Steel mills and crane builders need a contactor to switch the 600 V DC supply of a hoist or mill motor. It works many times an hour in hot, dusty, shaking surroundings, and an electrician must be able to renew its contacts on the panel. The product is an open, single-pole, normally open DC contactor of NEMA size 6, held closed by its coil alone. It is bolted upright to an earthed steel panel inside a cabinet and wired from the front. Current may flow either way. The user also needs a place to write the circuit's name.

We make 2,000 a year. We are a switchgear maker with machining, sheet-metal, welding, winding and assembly shops. Regular suppliers offer castings of every kind, forgings, plastic and rubber mouldings, extrusions, sintered parts, springs, printed parts, plating and standard hardware.

| Subject | Target or limit |
|---|---|
| Continuous duty | 600 A, 600 V DC, 40 °C air |
| Breaking | 2,400 A at 600 V, either polarity |
| Short circuit | 18 kA prospective, fuses upstream |
| Control supply | 230 V DC; closes hot at 85%; 75 W at most |
| Live parts to earth | 8 mm through air, 14 mm over surfaces |
| Panel bolts | four 3/8 in, 31.8 mm across × 444.5 mm high |
| Line stud, 3/4 in | 67 mm right of centre, 176 mm below upper bolts, seat 54 mm off panel |
| Load stud, 3/4 in | 96 mm right, 296 mm below, seat 12 mm off panel |
| Size | 530 mm high, 210 mm wide, 350 mm deep |
| Free air | 140 mm above and in front |
| Mass | 20 kg |
| Contact renewal | from the front, hand tools; whatever is opened stays attached and stays open by itself |

The designer's answer:

Directions: I look from the upper end with the panel underneath. Both studs are then on the left.

## What 600 A and an arc ask for

Three cases size the contactor: 600 A all day, 2,400 A to interrupt, and a fault that tries to blow the contacts apart. I set 3.5 A/mm² as the limit for plain copper sections, about 16 mm of open gap and about 5 mm of follow-up for wear.

## Layout

**1. A hinged armature, not a plunger with a bridging contact.** A bridge needs no flexible connection, but it has two contacts to press. At 64 N each it needs 128 N with 5 mm still to travel. My lever has its pivot 69 mm from the core's axis and the contact line 155 mm from the pivot. It needs 64 × 155/69 = 144 N at touch, but with only 5 × 69/155 = 2.2 mm to go. Counting a 0.5 mm spacer in both, the plunger's pull at equal ampere-turns is (2.7/5.5)² = a quarter of the lever's.

**2. The whole magnet is live.** The alternative is an insulating joint in the lever, which would put 14 mm of surface path into a hammered moving part beside the arc. Instead one 8 mm SMC base carries the live magnet and contacts. A 16 mm deep skirt under it surrounds the live screw heads. A steel channel below spans the 444.5 mm bolt pattern.

**3. A series blowout coil, not permanent magnets.** A magnet's field stays put when the current reverses, so one polarity would drive the arc the wrong way. The coil's field reverses with the current.

## Closing, pressing and letting go

**4. Magnet.** A 45 mm mild steel core stands on a forged frame under a 68 mm cap. The armature swings 8 degrees. A 0.5 mm phosphor bronze spacer keeps residual magnetism from holding it.

**5. Coil.** I choose 12,800 turns of 0.28 mm wire. The mean turn is π × 71 = 223 mm, so the wire is 2,855 m long and about 800 Ω cold: 230²/800 = 66 W. It falls to about 46 W hot. Hot and at 85% voltage I estimate pulls of 70 N open, 315 N at touch and 460 N closed, against needs of 52, 235 and 360 N.

**6. Contact force.** The contact carrier turns on its own pin. Its spring (2.5 mm wire, 17.5 mm mean diameter, three coils) has a rate of about 25 N/mm and is preloaded by 4.5 mm. Through arms of 31 and 54 mm that gives about 64 N at touch. Closed, the carrier has turned 5.4 degrees and the contact has rolled toward the pin: 184 × 31/49 = 116 N. With 1.7 mm worn off each tip, 1.6 mm of follow-up remains.

**7. Tips.** Both are the same forged copper piece with a 120 mm crown, so that they roll as they close. The 13.5 mm blind screw hole leaves 2.8 mm of copper above it on a tip worn by 1.7 mm.

## Carrying the current past the pins

**8. Shunt.** Two bare 95 mm² ropes bypass the pins and bushes: 600/190 = 3.2 A/mm². They end in lugs of 32 × 6 mm copper.

**9. Blowout coil.** Four turns of 22 × 8 mm bar carry 600/176 = 3.4 A/mm² and give 2,400 ampere-turns. Two laminate combs between the turns resist their pull on each other in a fault.

## Moving the arc out

**10. Field.** A 40 mm steel core runs through the coil and ends 1.5 mm from a 6 mm pole plate on the right of the arc chute. One plate leaves the left side clear, but gives less field than two.

**11. Chute.** Two BMC halves enclose an arc chamber. It opens upward and forward, into the cabinet's free air, through a slot 16 mm wide, narrower at the rear. Cast brass horns lead the arc there. A lead ties the rear horn to the load stud, so the arc's root can leave the moving tip. Distance tubes 0.2 mm longer than the chute halves are thick there let the tie rod clamp that joint metal to metal, not through the moulding.

**12. Renewing tips.** The chute swings 50 degrees on a pin; the front horn stays behind. One leaf spring locks it down and props it at 46 degrees. Each tip comes off by one screw.

## How the pieces are made at 2,000 a year

- **Base and chute halves:** compression moulded; 1 degree of draft on main walls, cored holes along the pull.
- **Frame, armature, tips:** forged in mild steel or copper, with draft and fillets. Frame and armature have stock on their working faces, which are milled.
- **Carrier, contact support, horns:** sand-cast brass, machined where they seat.
- **Channel, lugs, line terminal, pole plate, catch tab and spring, retainer, core cap and spacer:** laser-cut blanks, pressed or bent where needed. The catch spring is formed soft and then hardened.
- **Blowout coil and guard strap:** bent bar.
- **Cores, hinge pin, tubes, coil terminals:** turned from bar.
- **Magnet coil:** wound on a former, then cast in epoxy with its terminals.
- **Laminate washers, combs, end guard:** routed.
- **Contact and return springs:** coiled to order.
- **Coil former and core sleeve:** wound insulating tube.
- **Label:** die-cut polyester film.
- **Bought:** screws, pins, oiled bronze bushes, circlips, spring washers, clips and ring lug.

## Order of assembly

1. Braze the contact support, blowout coil and line terminal together. Add combs, sleeve, core, washers, circlips, fixed tip and front horn.
2. Screw the magnet core to its frame. Bolt the base to the channel; fix the magnet and blowout groups from below and the line terminal to its pillar.
3. Lower the coil over its spring washer; add cap, spacer and bronze screw.
4. Press the bushes; pin the carrier to the armature over its spring; add the retainer.
5. Set the stop, seat the return spring, fit the armature and lock its pivot pin. Add the moving tip and welded shunt.
6. Weld the catch tab to the pole plate and screw the plate to the right chute half. Close the halves round the rear horn; add tubes, guard, strap, rods, lead and label.
7. Screw on the catch spring, lower the raised chute over it, and fit the hinge pin and clips.

## Check against the brief

The model that follows still lacks the rigid stay that the raised chute needs; it can't be released until that is in and the tools' way to the fixed tip's screw and the coil's terminals is settled.

| Target | Verdict |
|---|---|
| 600 A continuous at 40 °C | To be tested. 3.4 A/mm² in the coil bar; the magnet coil's copper reaches about 130 °C at 46 W and relies on the frame to carry off part of its heat |
| Break 2,400 A, either polarity | To be tested. The direction holds for both; the single pole plate is the weak point, so its field along the horns has to be worked out first |
| 18 kA behind fuses | To be tested. I estimate that new tips touching on one spot lift at 16 kA, and worn ones at 16 × √(80/116) = 13 kA, so the fuses' peak let-through must stay well below 13 kA, by a margin that the test has to set on worn tips. I have still to ask the buyer which fuses these are; if they let more through, the contact force must rise |
| 230 V, 85%, 75 W | Power met: 66 W cold. Pick-up to be tested |
| 8 mm air, 14 mm surface | Met: the smallest I find are 12 mm from load palm to panel and 18 mm from frame to base bolt |
| Panel bolts and studs | Met: 10.4 mm holes on the pattern; eyes of 22 and 20 mm |
| Size | Met with the chute down: 476 × 186 × 313 mm. Raised, it takes up about 130 of the 140 mm of free air above |
| Free air | The slot opens into it; reach of the hot gas to be tested |
| 20 kg | Met: about 17 kg |
| Contact renewal | Missed: a knock can shut the raised chute. Access from the front isn't shown either: the fixed tip's screw faces the panel and needs a spanner from the side, where the brief keeps no room free. The spanner's swing has to be worked out, or the screw turned to face forward. The prop's hold, an estimated 7 N m against 4 N m of weight, is to be tested. The 3 N m to spare is a knock of 15 N at 200 mm, which would drop the chute on the electrician's hands, so a rigid stay that drops in by itself must take over the prop from the thin leaf spring. I have still to work out where it pivots, a seat that it reaches between the prop's 46 degrees and the stop at 50, and how the electrician frees it with the chute in hand |
| Place for the circuit's name | Met: a 68 × 25 mm label on the chute's left side |
| 2,000 a year | Not shown: the processes suit the number, but the shop hours for each contactor have to be added up against our capacity |
| Frequent switching, dust, shaking | Open: the life of springs, ropes and bushes has to be calculated, then tried in dust and vibration |
| Wired from the front | Met at the studs, whose eyes face forward. The magnet coil's terminal screws face sideways and must be turned forward unless a screwdriver's way to them is found. The horn lead's duct under the base opens toward the panel, so the lead has to be pressed in before the contactor is bolted up |

Other trade-offs:
- Worn tips press with only about 80 N, so the 600 A test must include them.
- The horn lead has about 8 mm to spare on its way round the base.
- The upper panel bolts lie behind the chute, partly under the base's edge, and need a flat spanner.
- The chute may be raised only with the supply locked off.
- The channel is zinc-plated, not painted, because it is earthed through the panel bolts. Paint would need toothed washers or bared steel under the heads, and would leave this to the installer.

design.py (build123d, millimetres) builds the pieces and their assembly, and ends with product, the parts list, where each made piece names the folder of its shop programs. Its other words: bodies: what moves as one, the first standing still; joins: how the copies of a body hold; joints: a tree, each at 0 in the pose drawn; after: joints that move first; holds_by: the pair that keeps a setting, or hand, or load; flexible: thin and springy; stops: copies that meet at the end of a range; followers: pushed along until they touch; springs: their two ends; order: each copy with the way it comes from, and how far; show: about six seconds of the product at work; stands: false if it is held, hung or bolted down; mounted: what a wall, door or bench holds; along: threaded on before the wire is fixed; in_place: wound, tied or threaded where it sits; limbs: a latch, tab or flap that bends as part of its piece; yearly: how many are made in a year; spec: the ratings, loads, sizes and flows of such a product; turn: leaves its place by turning; tools: tool points with their payload; harnesses: wires and cables with their ends, holds and runs, cut to length. Part 1 of 2:

FILE: design.py
"""Single-pole mill-duty DC contactor, NEMA size 6: 600 A, 600 V, normally open."""
from functools import cache
from itertools import accumulate
from math import cos, radians, sin, tan

from build123d import *


UP = (Align.CENTER, Align.CENTER, Align.MIN)
DOWN = (Align.CENTER, Align.CENTER, Align.MAX)
MOULD_DRAFT, CAST_DRAFT, FORGE_DRAFT = 1, 1.5, 5
CLEAR = {5: 5.5, 6: 6.6, 8: 9, 10: 11}  # clearance holes
STOCK = 2.5  # on forged and cast faces that are machined
PIN_PRESS, BUSH_PRESS, LEAD_IN = 0.03, 0.04, 0.5  # an undersize reamer; s7 bushes in H7 bores, with a chamfer at each mouth
PILOT_D, PILOT_L = 4.3, 18  # moulded blind holes for 4.8 tapping screws

# Channel; origin on the panel, between the front holes
MOUNT_X, MOUNT_Y, MOUNT_D = 31.8, 444.5, 10.4  # NEMA size 6 panel pattern for 3/8 in bolts
CHANNEL_W, CHANNEL_H, CHANNEL_T, FLANGE_Z = 62, 38, 3, 6
FOOT_W, FOOT_END, RISER_Y, WEB_Y = 55, 13, 15, 25
DART_X, DART_H, DART_R = 9.5, 6, 4.5

# Insulating base; origin on its underside, above the channel's
BASE_W, BASE_T, BASE_Y = 98, 8, (3, 358)
BASE_TOP = CHANNEL_H + BASE_T
BASE_BOLTS = [(x, y) for y in (60, 345) for x in (-14, 14)]
KEEL_Y, KEEL_L, KEEL_W, KEEL_H, KEEL_T = 218, 216, 34, 16, 4  # a skirt that parts the live screw heads from the channel
BLOCK_X, BLOCK_Y, BLOCK_W, BLOCK_L, BLOCK_H = 47, 105, 28, 40, 22
RIB_X, RIB_Y, RIB_H = 43, 14, 6
LUG_X, LUG_T, LUG_R = 24, 11, 10  # hinge lugs
PILLAR_T, PILLAR_W, PILLAR_DRAFT = 12, 20, 0.5  # the line terminal is bolted to this pillar
# The installer leads the horn lead round the base's edge, ahead of the left block, and presses it into this duct underneath,
# so that the base parts it from the line terminal on its way to the load stud
DUCT_X, DUCT_Y, DUCT_L, DUCT_W, DUCT_H, DUCT_T = -40, 170, 70, 4.2, 8, 3

# Magnet; origin on the core's axis, on the insulating base
# Hot, at 85% voltage, it pulls about 70 N open, 315 N as the tips touch and 460 N closed, against 52, 235 and 360 N
CORE_Y, CORE_D, CORE_L = 246, 45, 70.5
FRAME_W, FRAME_T, FRAME_FRONT, UPRIGHT_Y = 80, 16, -35, (53, 73)
FRAME_BOLTS, CORE_HEAD = (-26, 62), 22  # the core's own screw bears on the frame, through a wide hole in the base
PIVOT_Y, PIVOT_Z, PIVOT_D, PIVOT_BUSH = 69, 101, 12, 16
FORK_W, FORK_Z, FORK_R, FORK_TOP, STOP_Y, SET_X = 55, 81, 18, 115, 96, 34
CAP_D, CAP_T, SPACER_T = 68, 6, 0.5
POLE_Z = FRAME_T + CORE_L + CAP_T + SPACER_T
WAVE_T, COIL_D, COIL_BORE, RESIN = 2, 96, 46, 2.5
COIL_H = CORE_L - WAVE_T
POST_D, POST_L, POST_HOLE, POST_Z, POST_ANGLES = 10, 10, 8, 25, (-144, -36)  # coil terminals, tapped blind
KEY_AT, KEY_D, KEY_L = (26, 27), 10, 8  # a peg under the coil stands in the frame and keeps it from turning

# Armature; origin on the pivot, drawn closed
STROKE = 8  # degrees
ARM_W, ARM_T, ARM_FRONT, ARM_TAIL, HUB_W, HUB_R = 76, 14, -116, 36, 54, 18
HUB_PROUD, SPINE_END = 0.2, -20  # the bushes stand out of the hub; a spine carries the flux through the neck
EAR_X, EAR_W = 74, 20  # ears for auxiliary switches and an interlock, which are extras
ARM_FACE, STOP_DROP = POLE_Z - PIVOT_Z, 9
SEAT_D, SEAT_Z, POCKET_D, POCKET_Z = 36, 19, 25, 15  # spring seats
PIN_Y, PIN_Z, PIN_D, PIN_BUSH, CHEEK_GAP = -100, 33, 10, 14, 32.6
BRIDGE_W, BRIDGE_T, BRIDGE_BOLT, BRIDGE_END = 48, 3, 42, 52  # spring retainer

# Contacts; the carrier's origin is on its pin, a tip's on its seat at the screw
TIP_W, TIP_H, TIP_NOSE, TIP_TAIL, CROWN_Y, CROWN_R = 32, 18, -30, 10, -15, 120
TIP_HOLE = 13.5  # blind, 2.8 under the face of a tip that is worn by 1.7
CARRIER_W, CARRIER_TIP, CARRIER_SEAT, CARRIER_TOP, CARRIER_TAIL = 32, -40, 8, 19, 11
SPRING_Y, SPRING_POCKET, SPRING_TOP = -PIVOT_Y - PIN_Y, 21, 7
SHUNT_W, SHUNT_T, ROPE_PITCH, CRANK_Y, CRANK_L, CRANK_ANGLE = 32, 6, 16, 26, 30, 20
LOAD_AT, LOAD_H, LOAD_L, LOAD_EYE, LOAD_HOLE = (-57, 296, 12), 42, 55, -39, 20  # eye for a 3/4 in power stud

# Blowout; origin on its axis
BLOW_Y, BLOW_Z = 98, 107
BAR_W, BAR_T, BAR_R, BAR_PITCH, BAR_X, TURNS, LAP = 22, 8, 34, 12, -27, 4, 30
SADDLE_R = BAR_R + BAR_W / 2 + 0.1
IRON_D, IRON_X, SLEEVE_D, RING_GROOVE, RING_T = 40, (-41.5, 37.5), 45.6, 37.5, 1.75
DISC_D, DISC_T = 66, 6  # 15 of creepage from the coil to a circlip
DISC_X, DISC_SEAT = (-31.2, 27.2), 4.5  # the sleeve is cemented into a recess in each washer
SLEEVE_GAP = 0.5  # its ends stop short of the recesses' floors, which leaves room for the cement and the circlips
SLEEVE_X = (DISC_X[0] - DISC_SEAT + SLEEVE_GAP, DISC_X[1] + DISC_SEAT - SLEEVE_GAP)
COMB_T, COMB_R, COMB_ANGLES = 3, (29, 47, 55), (150, 270)  # turn spacers: radii of the teeth's tips, their roots and the back
LINE_X, LINE_Z, LINE_EYE, LINE_R, LINE_HOLE = -30, -53, (-67, 78), 20, 22  # eye for a 3/4 in power stud
LINE_BOLT = (77, -26)
SUPPORT_X, SADDLE_T, SUPPORT_TOP, LEDGE_Z, SUPPORT_BOLTS = (-16, 27), 9, 50, 36, (31, 56)
NOSE_Y, NOSE_Z, HORN_SCREW_Z = 29, 61, 53  # the support's nose carries the front horn, and its back locates the fixed tip
SPANNER_R = 16  # free round the fixed tip's screw
SUPPORT_FOOT, SUPPORT_PARTING = BASE_TOP - BLOW_Z, SUPPORT_X[1] - SADDLE_T / 2
TIP_Y = CORE_Y + PIVOT_Y + PIN_Y + CARRIER_TIP - BLOW_Y

# Arc chute; origin on its hinge
HINGE_Y, HINGE_Z, HINGE_D, SWING = 25, 78, 8, 50
CHUTE_X, TERRACE_X, WALL, SLOT_X, LAND_X, STEP_SLOPE = 39, 32, 9, 8, 2.5, 20
CHUTE_FRONT, CHUTE_REAR, CHUTE_TOP, NOSE_R, SLOT_END, LAND_Y = -43, 190, 233, 85, 109, 95
FLANK = Plane((43, 0, 0), x_dir=(-0.028, 1, 0), z_dir=(1, 0.028, 0.08))  # the flanks lean in toward the top and the rear
BAND = [(220, 212), (100, 212, 45), (34, 116, 120), (-10, 38), (-10, -50), (220, -50)]
TERRACE = [(230, 224), (90, 224, 45), (22, 124, 120), (-20, 50), (-20, -60), (230, -60)]
FRONT_HORN, REAR_HORN = ((47, 70), 69, 5, 164), ((140, 172), 48, 94, 240)  # centre, outer radius, angles of the ends
HORN_T, HORN_BOSS, BOSS_R, ROD_ANGLE, PEG_D, PEG_L = 8, 8, 35, 108, 8, 5  # the rear horn hangs on the tie rod and two pegs
HORN_FOOT, HORN_STOCK, HORN_PLAY, RIB_START = 16, 1.5, 2, 27  # the front horn stays on the support as the chute swings
TUBE_D, TUBE_BORE, TUBE_PROUD = 8, 5.3, 0.2  # distance tubes on the tie rod, each a little longer than its chute half is thick
RIB_PLAY, HORN_PAD = 1, 14  # the ribs clear the rear horn's cast flanks; the tubes stand on its two faced pads
TUBE_X = SLOT_X + RIB_PLAY - TUBE_PROUD
LOW_BOLT, CLIP_BOLT, PAD_H, NUT_SINK = (-19, 44), (57, 128), 2, 5
POLE_T, POLE_FRONT, POLE_BOLTS, POLE_SINK = 6, 32, [(58, 98), (118, 160)], 9.6  # one plate, on the right
POLE_FOOT = CHANNEL_H + BLOCK_H - HINGE_Z  # it stands on the right block when the chute is down
TAB_T, TAB_X, TAB_Z, WINDOW_Z = 3, (40, 68), (6, 44), (14, 39)  # the window is taller, so that the spring can lift in it
CATCH_X, CATCH_Y, CATCH_W, CATCH_T, CATCH_R = 55, 100, 16, 0.8, 1.2
CATCH_KNEE, CATCH_HOOK, CATCH_FREE = 68, (29.8, 16.5), 2.5
CATCH_LEGS = [(6, 240), (18, 123), (5, 40), (9, 146), (18, 184), (4, 115)]  # length and heading of hook, ramp, step, crown, lever and lip
GUARD_T, STRAP_W, STRAP_T = 3, 14, 2
LABEL_AT, LABEL_SIZE, LABEL_T = (6, 182), (68, 25), 0.2
LEAD_D, CLIP_T, CLIP_OFFSET = 4.6, 0.8, 9
TONGUE_T, CONE_T = 0.8, 1.2  # the lead's terminal and a conical washer, under the tie rod's nut


def polar(centre, radius, angle):
    return centre[0] + radius * cos(radians(angle)), centre[1] + radius * sin(radians(angle))


def outline(*corners):
    """A polygon; a corner's third number is its radius."""
    with BuildSketch() as shape:
        Polygon(*[c[:2] for c in corners], align=None)
        for x, y, radius in (c for c in corners if len(c) == 3):
            fillet(shape.vertices().sort_by_distance((x, y, 0))[0], radius)
    face = shape.face()
    return face if face.normal_at().Z > 0 else -face


def strip(path, thickness, radius):
    """The section of a bent strip, from the corners of its middle line and the inner radius; a corner's third number is a radius of its own."""
    with BuildSketch() as section:
        with BuildLine():
            FilletPolyline(*[c[:2] for c in path], radius=[(*c, radius)[2] + thickness / 2 for c in path[1:-1]])
        trace(line_width=thickness)
    return section.sketch


def drafted(shape, x, length, angle):
    """A profile in y and z, drawn out from x by the length; it narrows on its way by the angle."""
    with BuildPart() as prism:
        with BuildSketch(Plane.YZ.offset(x)):
            add(shape)
        extrude(amount=length)
        draft(prism.faces() - prism.faces().filter_by(Plane.YZ), Plane.YZ.offset(x), angle if length > 0 else -angle)
    return prism.part


def ring(outside, bore, height):
    with BuildPart() as part:
        Cylinder(outside / 2, height, align=UP)
        Hole(bore / 2)
    return part.part


def bush_bore(d, length):
    """Along x, chamfered at both mouths."""
    with BuildPart() as bore:
        with BuildSketch():
            add(outline((-length / 2, 0), (length / 2, 0), (length / 2, d / 2 + LEAD_IN), (length / 2 - LEAD_IN, d / 2), (LEAD_IN - length / 2, d / 2), (-length / 2, d / 2 + LEAD_IN)))
        revolve(axis=Axis.X)
    return bore.part


# ---- Base

PILLAR_Y, PILLAR_Z, PILLAR_LEAN = BLOW_Y + LINE_BOLT[0], BLOW_Z + LINE_BOLT[1] - CHANNEL_H, tan(radians(PILLAR_DRAFT))
PILLAR_X = LINE_X + BAR_T - (PILLAR_Z - BASE_T - 5) * PILLAR_LEAN  # its left face, at the root


def channel_form(inset):
    """All that lies under the channel's upper face (inset 0) or under its lower face (inset CHANNEL_T)."""
    top, sole, riser, floor = CHANNEL_H - inset, CHANNEL_T - inset, RISER_Y + inset, -15 - inset
    side, convex, concave = CHANNEL_W / 2 - inset, 2 * CHANNEL_T - inset, CHANNEL_T + inset
    with BuildPart() as form:
        with BuildSketch(Plane.YZ):
            add(outline((-30, floor), (-30, sole), (riser, sole, concave), (riser, top, convex), (WEB_Y, top), (WEB_Y, floor)))
        extrude(amount=FOOT_W / 2, both=True)
        with BuildSketch(Plane.XZ.offset(-WEB_Y)):
            add(outline((-side, floor), (-side, top, convex), (side, top, convex), (side, floor)))
        extrude(amount=WEB_Y - MOUNT_Y / 2)
        with BuildSketch(Plane((0, RISER_Y, CHANNEL_T), x_dir=(1, 0, 0), z_dir=(0, -1, -1))):  # darts across the foot's bend
            with Locations((-DART_X, -inset * 2 ** 0.5), (DART_X, -inset * 2 ** 0.5)):
                add(outline((-9, DART_H - 9), (0, DART_H, DART_R - inset), (9, DART_H - 9)))
        extrude(amount=12, both=True)
        mirror(about=Plane.XZ.offset(-MOUNT_Y / 2))
    return form.part


def make_channel():
    t, middle = CHANNEL_T, (0, MOUNT_Y / 2)
    with BuildPart() as channel:
        add(channel_form(0))
        add(channel_form(t), mode=Mode.SUBTRACT)
        with BuildSketch():
            with Locations(middle):
                Rectangle(CHANNEL_W, MOUNT_Y + 2 * FOOT_END)
                with GridLocations(MOUNT_X, MOUNT_Y, 2, 2):
                    Circle(MOUNT_D / 2, mode=Mode.SUBTRACT)
                with GridLocations(FOOT_W, MOUNT_Y + 2 * FOOT_END, 2, 2):
                    Rectangle(7, 7, rotation=45, mode=Mode.SUBTRACT)
                with GridLocations(CHANNEL_W, MOUNT_Y - 2 * WEB_Y + t, 2, 2):  # bend reliefs
                    Rectangle(4 * t, t, mode=Mode.SUBTRACT)
            with Locations(*BASE_BOLTS):
                Circle(CLEAR[6] / 2, mode=Mode.SUBTRACT)
            with Locations((0, KEEL_Y)):
                RectangleRounded(KEEL_W + 1, KEEL_L + 1, 10.5, mode=Mode.SUBTRACT)
        extrude(amount=CHANNEL_H, mode=Mode.INTERSECT)
        with Locations(middle):
            Box(CHANNEL_W, MOUNT_Y - 2 * WEB_Y, FLANGE_Z, align=UP, mode=Mode.SUBTRACT)
        with Locations((*middle, FLANGE_Z)), GridLocations(CHANNEL_W - t, 0, 2, 1):  # the flanges run on beside the feet
            Box(t, MOUNT_Y - 2 * (RISER_Y + t), CHANNEL_H - FLANGE_Z - 3 * t, align=UP)
    return channel.part


@cache
def base_top():
    """The base above its parting, before it is cored out from below."""
    side, (front, rear), crown = BASE_W / 2, BASE_Y, HINGE_Z - CHANNEL_H + LUG_R
    with BuildPart() as top:
        with BuildSketch():
            add(outline((5 - side, front), (side - 5, front), (side, front + 8), (side, rear, 8), (-side, rear, 8), (-side, front + 8)))
        extrude(amount=BASE_T, taper=MOULD_DRAFT)
        with BuildSketch():
            with Locations((-BLOCK_X, BLOCK_Y), (BLOCK_X, BLOCK_Y)):  # catch blocks
                RectangleRounded(BLOCK_W, BLOCK_L, 7)
        extrude(amount=BLOCK_H, taper=MOULD_DRAFT)
        fillet(top.edges().group_by(Axis.Z)[-1], 2)
        with BuildSketch(Plane.XY.offset(BASE_T)):
            with Locations(*[(x, (RIB_Y + BLOCK_Y) / 2) for x in (-RIB_X, RIB_X)]):
                SlotOverall(BLOCK_Y - RIB_Y, 5, rotation=90)
        extrude(amount=RIB_H, taper=5)
        with BuildPart() as lugs:
            with BuildSketch(Plane.XY.offset(BASE_T)):
                with Locations((-LUG_X, HINGE_Y), (LUG_X, HINGE_Y)):
                    Rectangle(LUG_T, 2 * LUG_R + 1)
            extrude(amount=crown - BASE_T, taper=MOULD_DRAFT)
            fillet(lugs.edges().filter_by(Axis.X).group_by(Axis.Z)[-1], LUG_R - 1)
        with BuildSketch(Plane.XY.offset(BASE_T)):
            with Locations((PILLAR_X + PILLAR_T / 2, PILLAR_Y)):
                RectangleRounded(PILLAR_T, PILLAR_W, 1.5)
        extrude(amount=PILLAR_Z + PILLAR_W / 2 - BASE_T, taper=PILLAR_DRAFT)
        with BuildSketch(Plane.XY.offset(BLOCK_H)):
            with Locations((CATCH_X, CATCH_Y)):
                Circle(PILOT_D / 2)
        extrude(amount=-PILOT_L, taper=0.6, mode=Mode.SUBTRACT)
    return top.part


LIVE_BOLTS = [(0, BLOW_Y + y) for y in SUPPORT_BOLTS] + [(0, CORE_Y + y) for y in FRAME_BOLTS]


@cache
def base_moulding():
    with BuildPart() as base:
        add(base_top())
        with BuildSketch():
            with Locations((0, KEEL_Y)):
                RectangleRounded(KEEL_W, KEEL_L, 10)
                RectangleRounded(KEEL_W - 2 * KEEL_T, KEEL_L - 2 * KEEL_T, 10 - KEEL_T, mode=Mode.SUBTRACT)
        extrude(amount=-KEEL_H, taper=MOULD_DRAFT)
        with BuildSketch():
            with Locations((DUCT_X, DUCT_Y)), GridLocations(DUCT_W + DUCT_T, 0, 2, 1):
                SlotOverall(DUCT_L, DUCT_T, rotation=90)
        extrude(amount=-DUCT_H, taper=MOULD_DRAFT)
        with BuildSketch():
            with Locations((4 - BLOCK_X, BLOCK_Y), (BLOCK_X - 4, BLOCK_Y)):
                RectangleRounded(10, BLOCK_L - 12, 3)
        extrude(amount=BLOCK_H - 6, taper=2, mode=Mode.SUBTRACT)
        with BuildSketch():
            for d, places in ((CLEAR[6], BASE_BOLTS), (CLEAR[8], LIVE_BOLTS), (CORE_HEAD, [(0, CORE_Y)])):
                with Locations(*places):
                    Circle(d / 2 + 0.15)
        extrude(amount=BASE_T, taper=MOULD_DRAFT, mode=Mode.SUBTRACT)
    return base.part


def make_base():
    with BuildPart() as base:
        add(base_moulding())
        with Locations((0, HINGE_Y, HINGE_Z - CHANNEL_H)):
            Cylinder(HINGE_D / 2 + 0.1, BASE_W, rotation=(0, 90, 0), mode=Mode.SUBTRACT)
        with Locations((0, PILLAR_Y, PILLAR_Z)):
            Cylinder(CLEAR[8] / 2, BASE_W, rotation=(0, 90, 0), mode=Mode.SUBTRACT)
    return base.part


# ---- Magnet

@cache
def frame_forging():
    (front, back), lean = UPRIGHT_Y, 2.8  # lean: what the draft takes off each face at the frame's sides
    under, over, shelf = -lean - 1.2, FRAME_T + lean + 1.2, FORK_Z + lean
    with BuildPart() as frame:
        add(drafted(outline((FRAME_FRONT - lean, under, 6), (back + 2, under, 6), (back + 2, FORK_Z - 16, 6), (STOP_Y + 12, FORK_Z - 16, 6), (STOP_Y + 12, shelf, 6),
                        (PIVOT_Y + FORK_R, shelf, 3), (PIVOT_Y + FORK_R, PIVOT_Z + FORK_R, FORK_R - 3), (front, PIVOT_Z + FORK_R, FORK_R - 3),
                        (front, FRAME_T, 4), (41, FRAME_T, 4), (35, over, 6), (FRAME_FRONT - lean, over, 6)), 0, FRAME_W / 2, FORGE_DRAFT - 1))
        mirror(about=Plane.YZ)
    return frame.part


def make_frame():
    with BuildPart() as frame:
        add(frame_forging())
        Box(2 * FRAME_W, 300, FORK_TOP, align=UP, mode=Mode.INTERSECT)
        with Locations((0, 0, FRAME_T)):  # seat of core and coil
            Box(2 * FRAME_W, 2 * 42, 10, align=UP, mode=Mode.SUBTRACT)
        with Locations((0, PIVOT_Y, FORK_Z)):
            Box(FORK_W, 100, 50, align=UP, mode=Mode.SUBTRACT)
        with Locations((0, PIVOT_Y, PIVOT_Z)):
            Cylinder(PIVOT_D / 2, FRAME_W, rotation=(0, 90, 0), mode=Mode.SUBTRACT)
        for x, y, z, d, depth in ((0, 0, 0, CLEAR[10], FRAME_T), *[(0, y, 0, 8, 22) for y in FRAME_BOLTS], (*KEY_AT, FRAME_T - KEY_L, CLEAR[10], KEY_L),
                                  (0, STOP_Y, FORK_Z - 20, 8, 20), (SET_X, PIVOT_Y, PIVOT_Z, 5, FORK_R)):
            with Locations((x, y, z)):
                Cylinder(d / 2, depth, align=UP, mode=Mode.SUBTRACT)
    return frame.part


def make_core():
    with BuildPart() as core:
        Cylinder(CORE_D / 2, CORE_L, align=UP)
        chamfer(core.edges().filter_by(GeomType.CIRCLE), 0.5)
        Cylinder(5, 24, align=UP, mode=Mode.SUBTRACT)  # M10
        with Locations((0, 0, CORE_L)):
            Hole(4, 22)  # M8
    return core.part


def make_cap():
    return ring(CAP_D, CLEAR[8], CAP_T)


def make_spacer():
    return ring(CAP_D, CLEAR[8], SPACER_T)


POSTS_AT = [Rot(0, 0, angle) * Pos(COIL_D / 2, 0, POST_Z) * Rot(0, 90, 0) for angle in POST_ANGLES]


def make_former():
    """The coil is wound on it; in the mould it sits on the mandrel, from floor to lid, and holds the winding off the walls."""
    return ring(COIL_BORE + 2 * RESIN, COIL_BORE, COIL_H)


def make_winding():
    with BuildPart() as winding:
        with Locations((0, 0, RESIN)):
            add(ring(COIL_D - 2 * RESIN, COIL_BORE + 2 * RESIN, COIL_H - 2 * RESIN))
        with Locations(*POSTS_AT):  # two sleeved tails lead through the resin to the terminals
            Cylinder(1, 2 * RESIN, align=DOWN)
    return winding.part


def make_coil_post():
    with BuildPart() as post:
        Cylinder(POST_D / 2, POST_L, align=UP)
        with Locations((0, 0, POST_L)):
            Hole(2, POST_HOLE)  # M4
    return post.part


def make_coil_case():
    with BuildPart() as case:
        with BuildSketch() as plan:
            Circle(COIL_D / 2 + COIL_H * tan(radians(MOULD_DRAFT)))
            for angle in POST_ANGLES:  # terminal pads
                with Locations(Rot(0, 0, angle)), Locations((COIL_D / 2, 0)):
                    Rectangle(2 * (POST_L - 0.5), 20)
            fillet([corner for corner in plan.vertices() if corner.Y < 0], 3.5)
        extrude(amount=COIL_H, taper=MOULD_DRAFT)
        fillet(case.edges().filter_by(Plane.XY), 1.5)
        with Locations(KEY_AT):
            Cone(KEY_D / 2 - 0.3, KEY_D / 2, KEY_L, align=DOWN)
        Hole(COIL_BORE / 2 + RESIN)
        add(make_winding(), mode=Mode.SUBTRACT)
        with Locations(*POSTS_AT):
            Cylinder(POST_D / 2, POST_L, align=UP, mode=Mode.SUBTRACT)
    return case.part


# ---- Armature and contacts

@cache
def armature_forging():
    core, side, neck = -PIVOT_Y, ARM_W / 2, HUB_W / 2 - 3
    half = [(side - 6, ARM_FRONT, 6), (side, core - EAR_W / 2, 6), (EAR_X, core - EAR_W / 2, 6), (EAR_X, core + EAR_W / 2, 6), (side, core + EAR_W / 2, 6),
            (side, -24, 6), (neck, -24, 5), (neck, HUB_R + 2, 6), (14, ARM_TAIL, 6)]
    with BuildPart() as arm:
        with BuildSketch():
            add(outline(*half, *[(-x, y, r) for x, y, r in reversed(half)]))
        extrude(amount=ARM_T / 2, both=True, taper=FORGE_DRAFT + 2)
        with BuildPart(mode=Mode.SUBTRACT):  # the tail lies flat on its stop
            with Locations(Rot(STROKE, 0, 0) * Pos(0, ARM_TAIL, -STOP_DROP)):
                Box(ARM_W, 2 * (ARM_TAIL - HUB_R) + 4, 10, align=DOWN)
        with BuildSketch():
            with Locations((0, core)):
                Circle(CAP_D / 2 + 1)
        extrude(amount=ARM_FACE - STOCK, taper=FORGE_DRAFT + 2)
        with BuildSketch():
            with Locations((0, SPINE_END)):
                Circle(SEAT_D / 2)
                Rectangle(SEAT_D, SPINE_END - PIN_Y, align=(Align.CENTER, Align.MAX))
        extrude(amount=SEAT_Z + STOCK, taper=FORGE_DRAFT + 2)
        with BuildPart() as cheeks:
            with BuildSketch():
                with Locations((0, PIN_Y)):
                    Rectangle(57, 27)
            extrude(amount=PIN_Z + 10, taper=FORGE_DRAFT)
            fillet(cheeks.edges().filter_by(Axis.X).group_by(Axis.Z)[-1], 9)
        fillet(arm.edges().sort_by_distance((0, PIN_Y + 12, SEAT_Z + STOCK))[0], 3)
        fillet([edge for face in arm.faces().filter_by(Plane.XY) for root in face.inner_wires() for edge in root.edges()], 2)
        with BuildPart():
            Cylinder(HUB_R, 2 * HUB_W, rotation=(0, 90, 0))
            with BuildSketch():
                Rectangle(HUB_W + 2 * STOCK, 3 * HUB_R)
            extrude(amount=HUB_R, both=True, taper=FORGE_DRAFT, mode=Mode.INTERSECT)
    return arm.part


def make_armature():
    with BuildPart() as arm:
        add(armature_forging())
        with Locations((0, -PIVOT_Y, ARM_FACE)):
            Box(ARM_W, ARM_W, 5, align=DOWN, mode=Mode.SUBTRACT)
            Cylinder(POCKET_D / 2, POCKET_Z - ARM_FACE, align=UP, mode=Mode.SUBTRACT)
        with Locations((0, 0, SEAT_Z)):
            Box(CHEEK_GAP, 300, 40, align=UP, mode=Mode.SUBTRACT)
        with GridLocations(HUB_W + 10, 0, 2, 1):  # the hub is faced to run close in the fork, where the flux crosses
            Box(10, 2 * HUB_R + 2, 2 * HUB_R + 2, mode=Mode.SUBTRACT)
        add(bush_bore(PIVOT_BUSH, HUB_W), mode=Mode.SUBTRACT)
        with Locations((0, PIN_Y, PIN_Z)):
            Cylinder((PIN_D - PIN_PRESS) / 2, ARM_W, rotation=(0, 90, 0), mode=Mode.SUBTRACT)
        with Locations((-BRIDGE_BOLT, -PIVOT_Y), (BRIDGE_BOLT, -PIVOT_Y)):
            Hole(3)  # M6
    return arm.part


BRIDGE_H = PIN_Z + CARRIER_TAIL - ARM_T / 2
BRIDGE_PATH = [(s * x, z) for s, points in ((-1, 1), (1, -1)) for x, z in [(BRIDGE_END, BRIDGE_T / 2), ((BRIDGE_W + BRIDGE_T) / 2, BRIDGE_T / 2), ((BRIDGE_W + BRIDGE_T) / 2, BRIDGE_H + BRIDGE_T / 2)][::points]]


def make_bridge():
    """It holds the carrier's tail down against the contact spring."""
    with BuildPart() as bridge:
        with BuildSketch(Plane.XZ):
            add(strip(BRIDGE_PATH, BRIDGE_T, BRIDGE_T))
        extrude(amount=EAR_W / 2, both=True)
        with GridLocations(2 * BRIDGE_BOLT, 0, 2, 1):
            Hole(CLEAR[6] / 2)
    return bridge.part


@cache
def carrier_casting():
    nose, ridge, tail = CARRIER_TIP - 18, CARRIER_TIP + TIP_TAIL, SPRING_Y + 16
    with BuildPart() as carrier:
        add(drafted(outline((nose, CARRIER_SEAT - STOCK, 2), (ridge - STOCK, CARRIER_SEAT - STOCK, 2), (ridge - STOCK, -3, 2), (-13, -3, 3), (-7, -11, 8), (7, -11, 8), (13, -3, 3),
                        (tail, -3, 3), (tail, CARRIER_TAIL + STOCK, 3), (12, CARRIER_TAIL + STOCK, 4), (4, CARRIER_TOP + STOCK, 4), (nose, CARRIER_TOP + STOCK, 6)), 0, CARRIER_W / 2 - 1, CAST_DRAFT))
        mirror(about=Plane.YZ)
    return carrier.part


def make_carrier():
    ridge = CARRIER_TIP + TIP_TAIL
    with BuildPart() as carrier:
        add(carrier_casting())
        with BuildSketch(Plane.YZ):  # machined: the tip's seat and ridge, the shunt's seat, the tail
            add(outline((-80, CARRIER_SEAT), (ridge, CARRIER_SEAT), (ridge, -20), (80, -20), (80, CARRIER_TAIL), (14, CARRIER_TAIL), (14, CARRIER_TOP), (-80, CARRIER_TOP)))
        extrude(amount=CARRIER_W / 2, both=True, mode=Mode.INTERSECT)
        add(bush_bore(PIN_BUSH, CARRIER_W - 2), mode=Mode.SUBTRACT)
        with Locations((0, CARRIER_TIP)):
            Hole(CLEAR[10] / 2)
        with Locations((0, SPRING_Y, SPRING_TOP)):
            Cylinder(SPRING_POCKET / 2, 15, align=DOWN, mode=Mode.SUBTRACT)
    return carrier.part


@cache
def tip_forging():
    with BuildPart() as tip:
        with BuildSketch():
            with Locations((0, (TIP_NOSE + TIP_TAIL) / 2)):
                RectangleRounded(TIP_W, TIP_TAIL - TIP_NOSE, 5)
        extrude(amount=TIP_H + 1, taper=3)
        with Locations((0, CROWN_Y, TIP_H - CROWN_R)):  # the crown, on which the tips roll
            Cylinder(CROWN_R, 2 * TIP_W, rotation=(0, 90, 0), mode=Mode.INTERSECT)
        fillet([e for e in tip.edges() if e.bounding_box().min.Z > TIP_H / 2], 3)
    return tip.part


def make_tip():
    with BuildPart() as tip:
        add(tip_forging())
        Cylinder(5, TIP_HOLE, align=UP, mode=Mode.SUBTRACT)  # M10
    return tip.part


SHUNT_PATH = [(-14, SHUNT_T / 2), (CRANK_Y, SHUNT_T / 2), polar((CRANK_Y, SHUNT_T / 2), CRANK_L, CRANK_ANGLE)]
LOAD_PATH = [(-LOAD_L, SHUNT_T / 2), (-SHUNT_T / 2, SHUNT_T / 2), (-SHUNT_T / 2, LOAD_H)]
SHUNT_R = 8


def make_shunt_lug():
    with BuildPart() as lug:
        with BuildSketch(Plane.YZ):
            add(strip(SHUNT_PATH, SHUNT_T, SHUNT_R))
        extrude(amount=SHUNT_W / 2, both=True)
        Hole(CLEAR[10] / 2)
    return lug.part


def make_load_lug():
    with BuildPart() as lug:
        with BuildSketch(Plane.XZ):
            add(strip(LOAD_PATH, SHUNT_T, SHUNT_R))
        extrude(amount=SHUNT_W / 2, both=True)
        fillet(lug.edges().filter_by(Axis.Z).group_by(Axis.X)[0], 3)
        with Locations((LOAD_EYE, 0)):
            Hole(LOAD_HOLE / 2)
    return lug.part


# ---- Blowout

COIL_ANGLE = TURNS * 360 + 2 * LAP
COIL_AT = Plane((BAR_X, 0, 0), x_dir=(0, *polar((0, 0), 1, -LAP)), z_dir=(1, 0, 0)).location


def make_blowout_coil():
    """Bar wound on edge, right-handed: its field drives the arc toward the slot."""
    with BuildPart() as coil:
        with BuildLine():
            path = Helix(BAR_PITCH, BAR_PITCH * COIL_ANGLE / 360, BAR_R)
        with BuildSketch(Plane(path @ 0, x_dir=(1, 0, 0), z_dir=path % 0)):
            Rectangle(BAR_W, BAR_T)
        sweep(is_frenet=True)
    return coil.part


COMBS_AT = [Rot(angle, 0, 0) * Pos(BAR_X + BAR_PITCH * ((angle + LAP) / 360 + (TURNS - 1) / 2), 0, -COMB_T / 2) for angle in COMB_ANGLES]


def make_comb():
    """Its teeth stand between the turns, which pull together in a short circuit."""
    tip, root, back = COMB_R
    tooth = BAR_PITCH - BAR_T - 0.3
    with BuildPart() as comb:
        with BuildSketch():
            with Locations((0, (tip + back) / 2)):
                Rectangle((TURNS - 2) * BAR_PITCH + tooth, back - tip)
            with Locations((0, tip)), GridLocations(BAR_PITCH, 0, TURNS - 2, 1):
                RectangleRounded(BAR_PITCH - tooth, 2 * (root - tip), 2, mode=Mode.SUBTRACT)
        extrude(amount=COMB_T)
    return comb.part


LINE_R_BEND, LINE_LEG = 10, (59, 91)


def line_leg():
    """The upright of the line terminal, which is brazed to the coil's first turn."""
    knee = LINE_Z + BAR_T + LINE_R_BEND
    with BuildSketch() as leg:
        add(outline((LINE_LEG[0], knee), (LINE_LEG[1], knee), (LINE_LEG[1], knee + 8, 10), (62, -2, 25), (58, 24, 6), (30, 20), (30, -20), (LINE_LEG[0], -27, 6)))
        Circle(SADDLE_R, mode=Mode.SUBTRACT)
    return leg.sketch


def line_palm():
    knee, (x, y) = LINE_X - LINE_R_BEND, LINE_EYE
    with BuildSketch() as palm:
        add(outline((knee, LINE_LEG[0]), (knee, LINE_LEG[1]), (x - 22, y + 13, 1), (x - 22, y - 13, 1), (x, y - 13), (x, LINE_LEG[0] + 2)))
        with Locations(LINE_EYE):
            Circle(LINE_R)
            Circle(LINE_HOLE / 2, mode=Mode.SUBTRACT)
    return palm.sketch


def make_line_terminal():
    x, z, r = LINE_X - LINE_R_BEND, LINE_Z + BAR_T + LINE_R_BEND, LINE_R_BEND
    with BuildPart() as terminal:
        with BuildSketch(Plane.YZ.offset(LINE_X)):
            add(line_leg())
        extrude(amount=BAR_T)
        with BuildSketch(Plane.XY.offset(LINE_Z)):
            add(line_palm())
        extrude(amount=BAR_T)
        with BuildSketch(Plane.XZ.offset(-LINE_LEG[0])):
            with Locations((x, z)):
                Circle(r + BAR_T)
                Circle(r, mode=Mode.SUBTRACT)
                Rectangle(50, 50, align=(Align.MIN, Align.MAX), mode=Mode.INTERSECT)
        extrude(amount=LINE_LEG[0] - LINE_LEG[1])
        with Locations(Plane.YZ.offset(LINE_X)), Locations(LINE_BOLT):
            Cylinder(4, BAR_T, align=UP, mode=Mode.SUBTRACT)  # M8
    return terminal.part


@cache
def support_casting():
    foot, top, ledge, end = SUPPORT_FOOT - STOCK, SUPPORT_TOP + STOCK, LEDGE_Z - STOCK, TIP_Y + TIP_TAIL + 1
    front, crest, shoulder, neck = NOSE_Y - STOCK, NOSE_Z + STOCK, TIP_Y + TIP_NOSE + STOCK, TIP_Y - SPANNER_R
    post = outline((20, foot, 3), (65, foot, 3), (65, 0, 8), (neck, 12, 8), (neck, ledge, 3), (end, ledge, 3), (end, top, 3), (shoulder, top, 3), (shoulder, crest, 3),
                   (front, crest, 3), (front, NOSE_Z - HORN_FOOT - 2, 3), (48, 30, 8), (48, SUPPORT_FOOT + 13, 8), (20, SUPPORT_FOOT + 13, 3))
    with BuildSketch() as saddle:  # brazed to the coil's last turn
        add(outline((36, -17), (55, -26), (55, 32), (36, 21)))
        Circle(SADDLE_R - STOCK, mode=Mode.SUBTRACT)
    with BuildPart() as support:
        for x in SUPPORT_X:
            add(drafted(post, SUPPORT_PARTING, x - SUPPORT_PARTING, CAST_DRAFT))
        for side in (-1, 1):
            add(drafted(saddle.sketch, SUPPORT_PARTING, side * SADDLE_T / 2, CAST_DRAFT))
        fillet(support.edges().sort_by_distance((SUPPORT_PARTING - SADDLE_T / 2, 48, 0))[0], 2)
    return support.part


def make_support():
    with BuildPart() as support:
        add(support_casting())
        with BuildSketch(Plane.YZ):  # machined: foot, tip's seat and shoulder, horn's seat, saddle
            shoulder = TIP_Y + TIP_NOSE
            add(outline((0, SUPPORT_FOOT), (100, SUPPORT_FOOT), (100, SUPPORT_TOP), (shoulder, SUPPORT_TOP), (shoulder, NOSE_Z), (NOSE_Y, NOSE_Z), (NOSE_Y, 0), (0, 0)))
            Circle(SADDLE_R, mode=Mode.SUBTRACT)
        extrude(amount=50, both=True, mode=Mode.INTERSECT)
        with Locations((0, TIP_Y, LEDGE_Z)):  # seat of the tip's screw
            Box(100, 2 * (SPANNER_R - 1), 6, align=DOWN, mode=Mode.SUBTRACT)
        with Locations(Plane.XZ.offset(-NOSE_Y)), Locations((0, HORN_SCREW_Z)):
            Hole(3, 14)  # M6
        with Locations((0, TIP_Y, LEDGE_Z)):
            Cylinder(CLEAR[10] / 2, 20, align=UP, mode=Mode.SUBTRACT)
        with Locations(*[(0, y, SUPPORT_FOOT) for y in SUPPORT_BOLTS]):
            Cylinder(4, 18, align=UP, mode=Mode.SUBTRACT)  # M8
    return support.part


RINGS_X = (DISC_X[0] - DISC_T - RING_T, DISC_X[1] + DISC_T)


def make_blowout_core():
    with BuildPart() as core:
        with Locations((0, 0, IRON_X[0])):
            Cylinder(IRON_D / 2, IRON_X[1] - IRON_X[0], align=UP)
        chamfer(core.edges().filter_by(GeomType.CIRCLE), 1)
        with Locations(*[(0, 0, x - 0.05) for x in RINGS_X]):  # grooves for DIN 471 rings
            add(ring(IRON_D, RING_GROOVE, RING_T + 0.1), mode=Mode.SUBTRACT)
    return core.part


def make_sleeve():
    return ring(SLEEVE_D, IRON_D + 0.2, SLEEVE_X[1] - SLEEVE_X[0])


def make_disc():
    with BuildPart() as disc:
        Cylinder(DISC_D / 2, DISC_T, align=DOWN)
        CounterBoreHole(IRON_D / 2 + 0.15, SLEEVE_D / 2 + 0.1, DISC_SEAT)
    return disc.part


# ---- Arc horns and chute

ROD_AT, PEG_AT = polar(REAR_HORN[0], BOSS_R, ROD_ANGLE), polar(REAR_HORN[0], BOSS_R, 180)
ROD_Y, ROD_Z = ROD_AT
CORE_AT = (BLOW_Y - HINGE_Y, BLOW_Z - HINGE_Z)
HEEL_Y, HEEL_Z, FOOT_SCREW_Z = CORE_AT[0] + NOSE_Y, CORE_AT[1] + NOSE_Z, CORE_AT[1] + HORN_SCREW_Z


def bow(centre, radius, start, end):
    with BuildSketch() as shape:
        with BuildLine():
            arc = CenterArc(centre, radius - HORN_T / 2, start, end - start)
        SlotArc(arc, HORN_T)
    return shape.sketch


@cache
def front_casting():
    front, back, sole = HEEL_Y - HORN_T - HORN_STOCK, HEEL_Y + HORN_STOCK, HEEL_Z - HORN_FOOT
    with BuildSketch() as shape:
        add(bow(*FRONT_HORN))
        with Locations((HEEL_Y, HEEL_Z - HORN_STOCK)):
            Rectangle(50, 50, align=(Align.CENTER, Align.MAX), mode=Mode.SUBTRACT)
        add(outline((front, sole, 2), (back, sole, 2), (back, HEEL_Z - HORN_STOCK), (back + 5, HEEL_Z - HORN_STOCK), (back, HEEL_Z + 12), (front, HEEL_Z + 24)))
        offset(amount=3)  # out and in again rounds the inside corners
        offset(amount=-3)
    with BuildPart() as casting:
        add(drafted(shape.sketch, 0, SLOT_X, CAST_DRAFT))
        mirror(about=Plane.YZ)
    return casting.part


def make_front_horn():
    """Its foot is screwed to the contact support's nose; its heel lies on top and sets it upright."""
    with BuildPart() as horn:
        add(front_casting())
        with Locations((0, HEEL_Y - HORN_T / 2, HEEL_Z)), GridLocations(0, HORN_T + 20, 1, 2):
            Box(4 * SLOT_X, 20, 2 * HORN_FOOT, align=DOWN, mode=Mode.SUBTRACT)
        with Locations(Plane.XZ.offset(-HEEL_Y)), Locations((0, FOOT_SCREW_Z)):
            Cylinder(CLEAR[6] / 2, HORN_T, align=UP, mode=Mode.SUBTRACT)
    return horn.part


def rear_shape():
    with BuildSketch() as shape:
        add(bow(*REAR_HORN))
        with Locations(ROD_AT, PEG_AT):
            Circle(HORN_BOSS)
        offset(amount=3)
        offset(amount=-3)
    return shape.sketch


@cache
def rear_casting():
    with BuildPart() as casting:
        add(drafted(rear_shape(), 0, SLOT_X, CAST_DRAFT))
        for place, d, x in ((PEG_AT, PEG_D, SLOT_X + PEG_L), (ROD_AT, HORN_PAD, TUBE_X + HORN_STOCK)):
            with BuildSketch(Plane.YZ):
                with Locations(place):
                    Circle(d / 2)
            extrude(amount=x, taper=CAST_DRAFT)
        mirror(about=Plane.YZ)
    return casting.part


def make_rear_horn():
    with BuildPart() as horn:
        add(rear_casting())
        with Locations((0, *ROD_AT)), Locations(Plane.YZ.offset(TUBE_X + HORN_STOCK), (-Plane.YZ).offset(TUBE_X + HORN_STOCK)):
            CounterBoreHole(CLEAR[5] / 2, HORN_BOSS, HORN_STOCK)
    return horn.part


TUBE_L = CHUTE_X - TUBE_X


def make_tube():
    """The tie rod clamps the rear horn, both tubes, the strap and the lead's terminal metal to metal; no pressure passes through the moulding."""
    return ring(TUBE_D, TUBE_BORE, TUBE_L)


def chute_flank(profile, inset):
    """A profile drawn out from the seam to the flank with its terrace and band; with an inset, the room under them."""
    with BuildPart() as flank:
        add(drafted(profile, 0, CHUTE_X - inset, MOULD_DRAFT))
        with BuildPart(mode=Mode.SUBTRACT):
            with Locations(FLANK.offset(-inset)):
                Box(800, 800, 60, align=UP)
            for corners, x in ((TERRACE, TERRACE_X), (BAND, CHUTE_X)):
                with BuildSketch(mode=Mode.PRIVATE) as step:
                    add(outline(*corners))
                    offset(amount=-0.7 * inset, kind=Kind.INTERSECTION)
                add(drafted(step.sketch, x - inset, -22, -STEP_SLOPE), mode=Mode.SUBTRACT)
    return flank.part


def blind_bolts(left):
    """The screws of the lead's clip and of the pole plate end in closed bosses, apart from all that is live."""
    return [CLIP_BOLT] if left else POLE_BOLTS


@cache
def chute_outside(left):
    """The right-hand shape of a half, before it is cored out from the seam."""
    heel = polar((0, 0), HINGE_Z - BASE_TOP, 270 - SWING)  # this face lands on the base when the chute is up
    chin, level = polar(heel, 18.5, 180 - SWING), CORE_AT[1]
    throat = [(172, 116, 10), (96, 156, 14), (62, level)] if left else [(168, 116, 4), (164, 96, 20), (127, level, 3)]  # the right wall shields the pole plate from the arc
    with BuildSketch() as profile:
        add(outline(heel, chin, (CHUTE_FRONT, SLOT_END), (CHUTE_FRONT, CHUTE_TOP, NOSE_R), (CHUTE_REAR, CHUTE_TOP), (CHUTE_REAR, 116, 4), *throat, (29, level), (29, heel[1], 15)))
        with Locations(CORE_AT):
            Circle(SADDLE_R + 2.4, mode=Mode.SUBTRACT)
    with BuildPart() as half:
        add(chute_flank(profile.sketch, 0))
        with BuildSketch(Plane.YZ.offset(CHUTE_X - NUT_SINK)):
            with Locations(LOW_BOLT):
                RectangleRounded(20, 24, 4) if left else Circle(7.5)
        extrude(amount=NUT_SINK + PAD_H, taper=8 if left else -2, mode=Mode.ADD if left else Mode.SUBTRACT)
        with BuildSketch(Plane.YZ.offset(CHUTE_X)):
            with Locations(*blind_bolts(left)):
                Circle(PILOT_D / 2)
        extrude(amount=-PILOT_L, taper=0.6, mode=Mode.SUBTRACT)
    return half.part


@cache
def chute_half(left):
    front, top = CHUTE_FRONT + WALL, CHUTE_TOP - WALL
    room = outline((CHUTE_FRONT, -50), (CHUTE_FRONT, -7.5), (front + 6, -7.5), (front, SLOT_END), (front, top, NOSE_R - WALL), (210, top), (210, -50))
    with BuildPart() as half:
        add(chute_outside(left))
        with BuildPart(mode=Mode.SUBTRACT):
            add(chute_flank(room, WALL))
            for rib, play in ((bow(*FRONT_HORN[:2], RIB_START, FRONT_HORN[3]), HORN_PLAY), (rear_shape(), RIB_PLAY)):  # ribs that close the arc's duct beside the horns
                add(drafted(rib, SLOT_X + play, CHUTE_X, -MOULD_DRAFT), mode=Mode.SUBTRACT)
            for x, places in ((0, [LOW_BOLT]), (CHUTE_X - PILOT_L - 4, blind_bolts(left))):
                with BuildSketch(Plane.YZ.offset(x)):
                    with Locations(*places):
                        Circle(7)
                extrude(amount=CHUTE_X, taper=-MOULD_DRAFT, mode=Mode.SUBTRACT)
        with BuildSketch(mode=Mode.PRIVATE) as slot:
            add(outline((-60, SLOT_END), (220, SLOT_END), (220, 250), (-60, 250)))
            if left:  # a land narrows it at the rear
                add(outline((LAND_Y, top - 2), (230, top - 2), (230, 260), (LAND_Y, 260)), mode=Mode.SUBTRACT)
        add(drafted(slot.sketch, 0, SLOT_X, 3), mode=Mode.SUBTRACT)
        with Locations((0, 100, 200)):
            Box(2 * LAND_X, 300, 100, mode=Mode.SUBTRACT)
        with BuildSketch(Plane.YZ.offset(SLOT_X)):
            with Locations(PEG_AT):
                Circle(PEG_D / 2 + 0.6)
        extrude(amount=PEG_L + 2, taper=MOULD_DRAFT, mode=Mode.SUBTRACT)
        with BuildSketch(Plane.YZ):
            Circle(HINGE_D / 2 + 0.5)
            with Locations(LOW_BOLT):
                Circle(CLEAR[5] / 2 + 0.5)
            with Locations(ROD_AT):
                Circle(TUBE_D / 2 + 0.6)
        extrude(amount=CHUTE_X + PAD_H, taper=0.6, mode=Mode.SUBTRACT)
    return half.part


def make_right_half():
    return chute_half(False)


def make_left_half():
    return mirror(chute_half(True), Plane.YZ)


def guard_shape():
    side, shoulder = CHUTE_X + STRAP_T, ROD_Z + STRAP_W / 2 + 4
    with BuildSketch() as shape:
        add(outline((-19, CHUTE_TOP + 2, 2), (19, CHUTE_TOP + 2, 2), (side, shoulder, 2), (side, 184, 2), (-side, 184, 2), (-side, shoulder, 2)))
        with Locations((-side, ROD_Z), (side, ROD_Z)):  # notches for the strap
            RectangleRounded(4 * STRAP_T + 1.4, STRAP_W + 0.4, 1.6, mode=Mode.SUBTRACT)
    return shape.sketch


def make_guard():
    with BuildPart() as guard:
        with BuildSketch():
            add(guard_shape())
        extrude(amount=GUARD_T)
    return guard.part


STRAP_X, STRAP_Y = CHUTE_X + STRAP_T / 2, CHUTE_REAR + GUARD_T + STRAP_T / 2 - ROD_Y
STRAP_PATH = [(-STRAP_X, -8), (-STRAP_X, STRAP_Y), (STRAP_X, STRAP_Y), (STRAP_X, -8)]


def make_strap():
    with BuildPart() as strap:
        with BuildSketch():
            add(strip(STRAP_PATH, STRAP_T, STRAP_T))
        extrude(amount=STRAP_W / 2, both=True)
        Cylinder(CLEAR[5] / 2, 100, rotation=(0, 90, 0), mode=Mode.SUBTRACT)
    return strap.part


def pole_shape():
    return outline((POLE_FRONT, POLE_FOOT, 3), (87, POLE_FOOT, 12), (156, 100, 30), (156, 150, 25), (88, 192, 30), (44, 125, 40), (POLE_FRONT, TAB_Z[1] + 8, 40))


def make_pole_plate():
    with BuildPart() as plate:
        with BuildSketch():
            add(pole_shape())
        extrude(amount=POLE_T)
        with Locations(*[(y, z, POLE_T) for y, z in POLE_BOLTS]):
            CounterSinkHole(CLEAR[5] / 2, POLE_SINK / 2, counter_sink_angle=90)
    return plate.part


def tab_shape():
    with BuildSketch() as shape:
        add(outline(*[(TAB_X[i], TAB_Z[k], 1) for i, k in ((0, 0), (1, 0), (1, 1), (0, 1))]))
        with Locations((CATCH_X, sum(WINDOW_Z) / 2)):
            RectangleRounded(CATCH_W + 3, WINDOW_Z[1] - WINDOW_Z[0], 0.5, mode=Mode.SUBTRACT)
    return shape.sketch


def make_tab():
    with BuildPart() as tab:
        with BuildSketch():
            add(tab_shape())
        extrude(amount=TAB_T)
    return tab.part


CATCH_FOOT = POLE_FOOT + CATCH_T / 2
CATCH_PATH = [(CATCH_Y - HINGE_Y + 12, CATCH_FOOT), (CATCH_KNEE, CATCH_FOOT), *accumulate(CATCH_LEGS, lambda corner, leg: polar(corner, *leg), initial=CATCH_HOOK)]


def make_catch():
    """A leaf spring; origin on the hinge. Its hook snaps over the sill of the tab's window and locks the chute down (9 N m);
    its step drops in behind the sill and props the chute at 46 degrees (7 N m, against 4 of weight). A finger lifts the lip with 7 N to free either."""
    with BuildPart() as catch:
        with BuildSketch(Plane.YZ):
            add(strip(CATCH_PATH, CATCH_T, CATCH_R))
        extrude(amount=CATCH_W / 2, both=True)
        with Locations((0, CATCH_Y - HINGE_Y)):
            Hole(CLEAR[5] / 2)
    return catch.part


HINGE_L, HINGE_GROOVE, GROOVE_X, E_CLIP_T = 2 * CHUTE_X + 8, 6, CHUTE_X + 0.6, 0.7


def make_hinge_pin():
    with BuildPart() as pin:
        Cylinder(HINGE_D / 2, HINGE_L)
        chamfer(pin.edges().filter_by(GeomType.CIRCLE), 0.5)
        with Locations((0, 0, GROOVE_X), Rot(180, 0, 0) * Pos(0, 0, GROOVE_X)):  # grooves for DIN 6799 clips
            add(ring(HINGE_D, HINGE_GROOVE, 0.8), mode=Mode.SUBTRACT)
    return pin.part


def make_label():
    with BuildPart() as label:
        with BuildSketch():
            RectangleRounded(*LABEL_SIZE, 2)
        extrude(amount=LABEL_T)
    return label.part


# Coil springs: outer diameter, wire, active coils, free length, fitted length
RETURN_SPRING = (23, 2.2, 5, 38.5, 31)
CONTACT_SPRING = (20, 2.5, 3, 25.5, PIN_Z + SPRING_TOP - SEAT_Z)  # the tips press with 64 N at touch and 116 N closed, 80 N when worn


def make_return_spring():
    outer, wire, _, _, length = RETURN_SPRING
    return ring(outer, outer - 2 * wire, length)


def make_contact_spring():
    outer, wire, _, _, length = CONTACT_SPRING
    return ring(outer, outer - 2 * wire, length)

# ---- Bought parts

def screw(d, length, head, height, kind):
    with BuildPart() as part:
        with BuildSketch():
            RegularPolygon(head / 2, 6, major_radius=False) if kind == "hex" else Circle(head / 2)
        extrude(amount=height)
        if kind == "pan":
            fillet(part.edges().group_by(Axis.Z)[-1], height / 2)
        if kind != "hex":
            with BuildSketch(Plane.XY.offset(height)):
                if kind == "socket":
                    RegularPolygon(0.4 * d, 6, major_radius=False)
                else:
                    Rectangle(d, d / 5)
                    Rectangle(d / 5, d)
            extrude(amount=-height / 2, mode=Mode.SUBTRACT)
        Cylinder(d / 2, length, align=DOWN)
    return part.part


def sunk_screw(d, length, head):
    with BuildPart() as part:
        Cone(d / 2, head / 2, (head - d) / 2, align=DOWN)
        Cylinder(d / 2, length, align=DOWN)
        for turn in (0, 90):
            Box(d, d / 5, d / 2, rotation=(0, 0, turn), align=DOWN, mode=Mode.SUBTRACT)
    return part.part


def nut(d, flats, height):
    with BuildPart() as part:
        with BuildSketch():
            RegularPolygon(flats / 2, 6, major_radius=False)
            Circle(d / 2, mode=Mode.SUBTRACT)
        extrude(amount=height)
    return part.part


def rod(d, length, align=UP):
    return Cylinder(d / 2, length, align=align)


def open_ring(outside, bore, height, gap):
    with BuildPart() as part:
        add(ring(outside, bore, height))
        with Locations((0, -outside / 2)):
            Box(gap, outside, 2 * height, mode=Mode.SUBTRACT)
    return part.part


def lead_clip():
    """A P-clip: its screw is at the origin, the lead runs along x."""
    with BuildPart() as clip:
        with Locations((0, 2, 0)):
            Box(10, 14, CLIP_T, align=UP)
        Hole(2.65)
        with Locations((0, CLIP_OFFSET, LEAD_D / 2 + CLIP_T)):
            Cylinder(LEAD_D / 2 + CLIP_T, 10, rotation=(0, 90, 0))
            Cylinder(LEAD_D / 2, 10, rotation=(0, 90, 0), mode=Mode.SUBTRACT)
    return clip.part


RING_BARREL = -38


def ring_lug():
    """A crimp ring terminal for a 3/4 in stud."""
    with BuildPart() as lug:
        with BuildSketch():
            Circle(15)
            Polygon((-11, -10), (-2.5, -25), (-2.5, -30), (2.5, -30), (2.5, -25), (11, -10), align=None)
            Circle(9.75, mode=Mode.SUBTRACT)
        extrude(amount=0.6, both=True)
        with BuildSketch(Plane.XZ.offset(-RING_BARREL)):
            Circle(2.5)
        extrude(amount=-9)
    return lug.part


# ---- Places

ALONG_X, AGAINST_X = Plane.YZ.location, Rot(0, 0, 180) * Plane.YZ.location
FLIP = Rot(0, 180, 0)
BASE = Pos(0, 0, CHANNEL_H)
MAGNET = Pos(0, CORE_Y, BASE_TOP)
COIL = MAGNET * Pos(0, 0, FRAME_T + WAVE_T)
PIVOT = MAGNET * Pos(0, PIVOT_Y, PIVOT_Z)
ARM = PIVOT * Rot(-STROKE, 0, 0)
CARRIER = ARM * Pos(0, PIN_Y, PIN_Z)
SHUNT = CARRIER * Pos(0, CARRIER_TIP, CARRIER_TOP)
BLOW = Pos(0, BLOW_Y, BLOW_Z)
CHUTE = Pos(0, HINGE_Y, HINGE_Z)
HORN_SCREW = CHUTE * Pos(0, HEEL_Y - HORN_T, FOOT_SCREW_Z) * Plane.XZ.location
PILLAR = BASE * Pos(PILLAR_X + PILLAR_T - (PILLAR_Z - BASE_T - 5) * PILLAR_LEAN, PILLAR_Y, PILLAR_Z) * ALONG_X
RETURN_AT = MAGNET * Pos(0, 0, POLE_Z + 1) * Rot(-5, 0, 0)  # it bows between the spacer and its pocket; drawn straight
CONTACT_AT = ARM * Pos(0, -PIVOT_Y, SEAT_Z)
RING_AT = Plane((-38, 142, 325), x_dir=(0.9, 0.2, -0.3), z_dir=(0.3, -0.9, 0.3)).location
LABEL_X = FLANK.origin.X - (FLANK.z_dir.Y * LABEL_AT[0] + FLANK.z_dir.Z * LABEL_AT[1]) / FLANK.z_dir.X
LABEL = Plane((-LABEL_X, *LABEL_AT), x_dir=(0.028, 1, 0), z_dir=(-1, 0.028, 0.08)).location * Rot(0, 0, -38)


def on_left(x, place, angle=0):
    """On the chute's left side, x from the seam, z outward."""
    return CHUTE * Pos(-x, *place) * AGAINST_X * Rot(0, 0, angle)


def on_right(x, place):
    return CHUTE * Pos(x, *place) * ALONG_X


CLIPS_AT = [on_left(CHUTE_X, CLIP_BOLT, -55), on_left(CHUTE_X + PAD_H, LOW_BOLT, 110)]

if __name__ == "__main__":
    lock6, lock8, lock10 = ring(11.8, 6.1, 1.6), ring(14.8, 8.1, 2), ring(18.1, 10.2, 2.2)  # split washers as flat rings
    washer5, washer6, washer8, washer10 = ring(10, 5.3, 1), ring(12, 6.4, 1.6), ring(16, 8.4, 1.6), ring(20, 10.5, 2)
    wave4, cone5, rod_nut, nut5, nut6 = ring(9, 4.3, 0.5), ring(11, 5.3, CONE_T), nut(5, 8, 4.7), nut(5, 8, 6.2), nut(6, 10, 7)
    base_bolt, m8_screw, bridge_screw = screw(6, 25, 10, 4, "hex"), screw(8, 20, 13, 8, "socket"), screw(6, 16, 10, 4, "hex")
    pole_screw, post_screw, tapping = sunk_screw(4.8, 22, POLE_SINK), screw(4, 6, 8, 3.1, "pan"), screw(4.8, 16, 9.1, 3.7, "pan")
    pivot_bush, pin_bush = ring(PIVOT_BUSH + BUSH_PRESS, PIVOT_D + 0.05, 20), ring(PIN_BUSH + BUSH_PRESS, PIN_D + 0.05, 10)
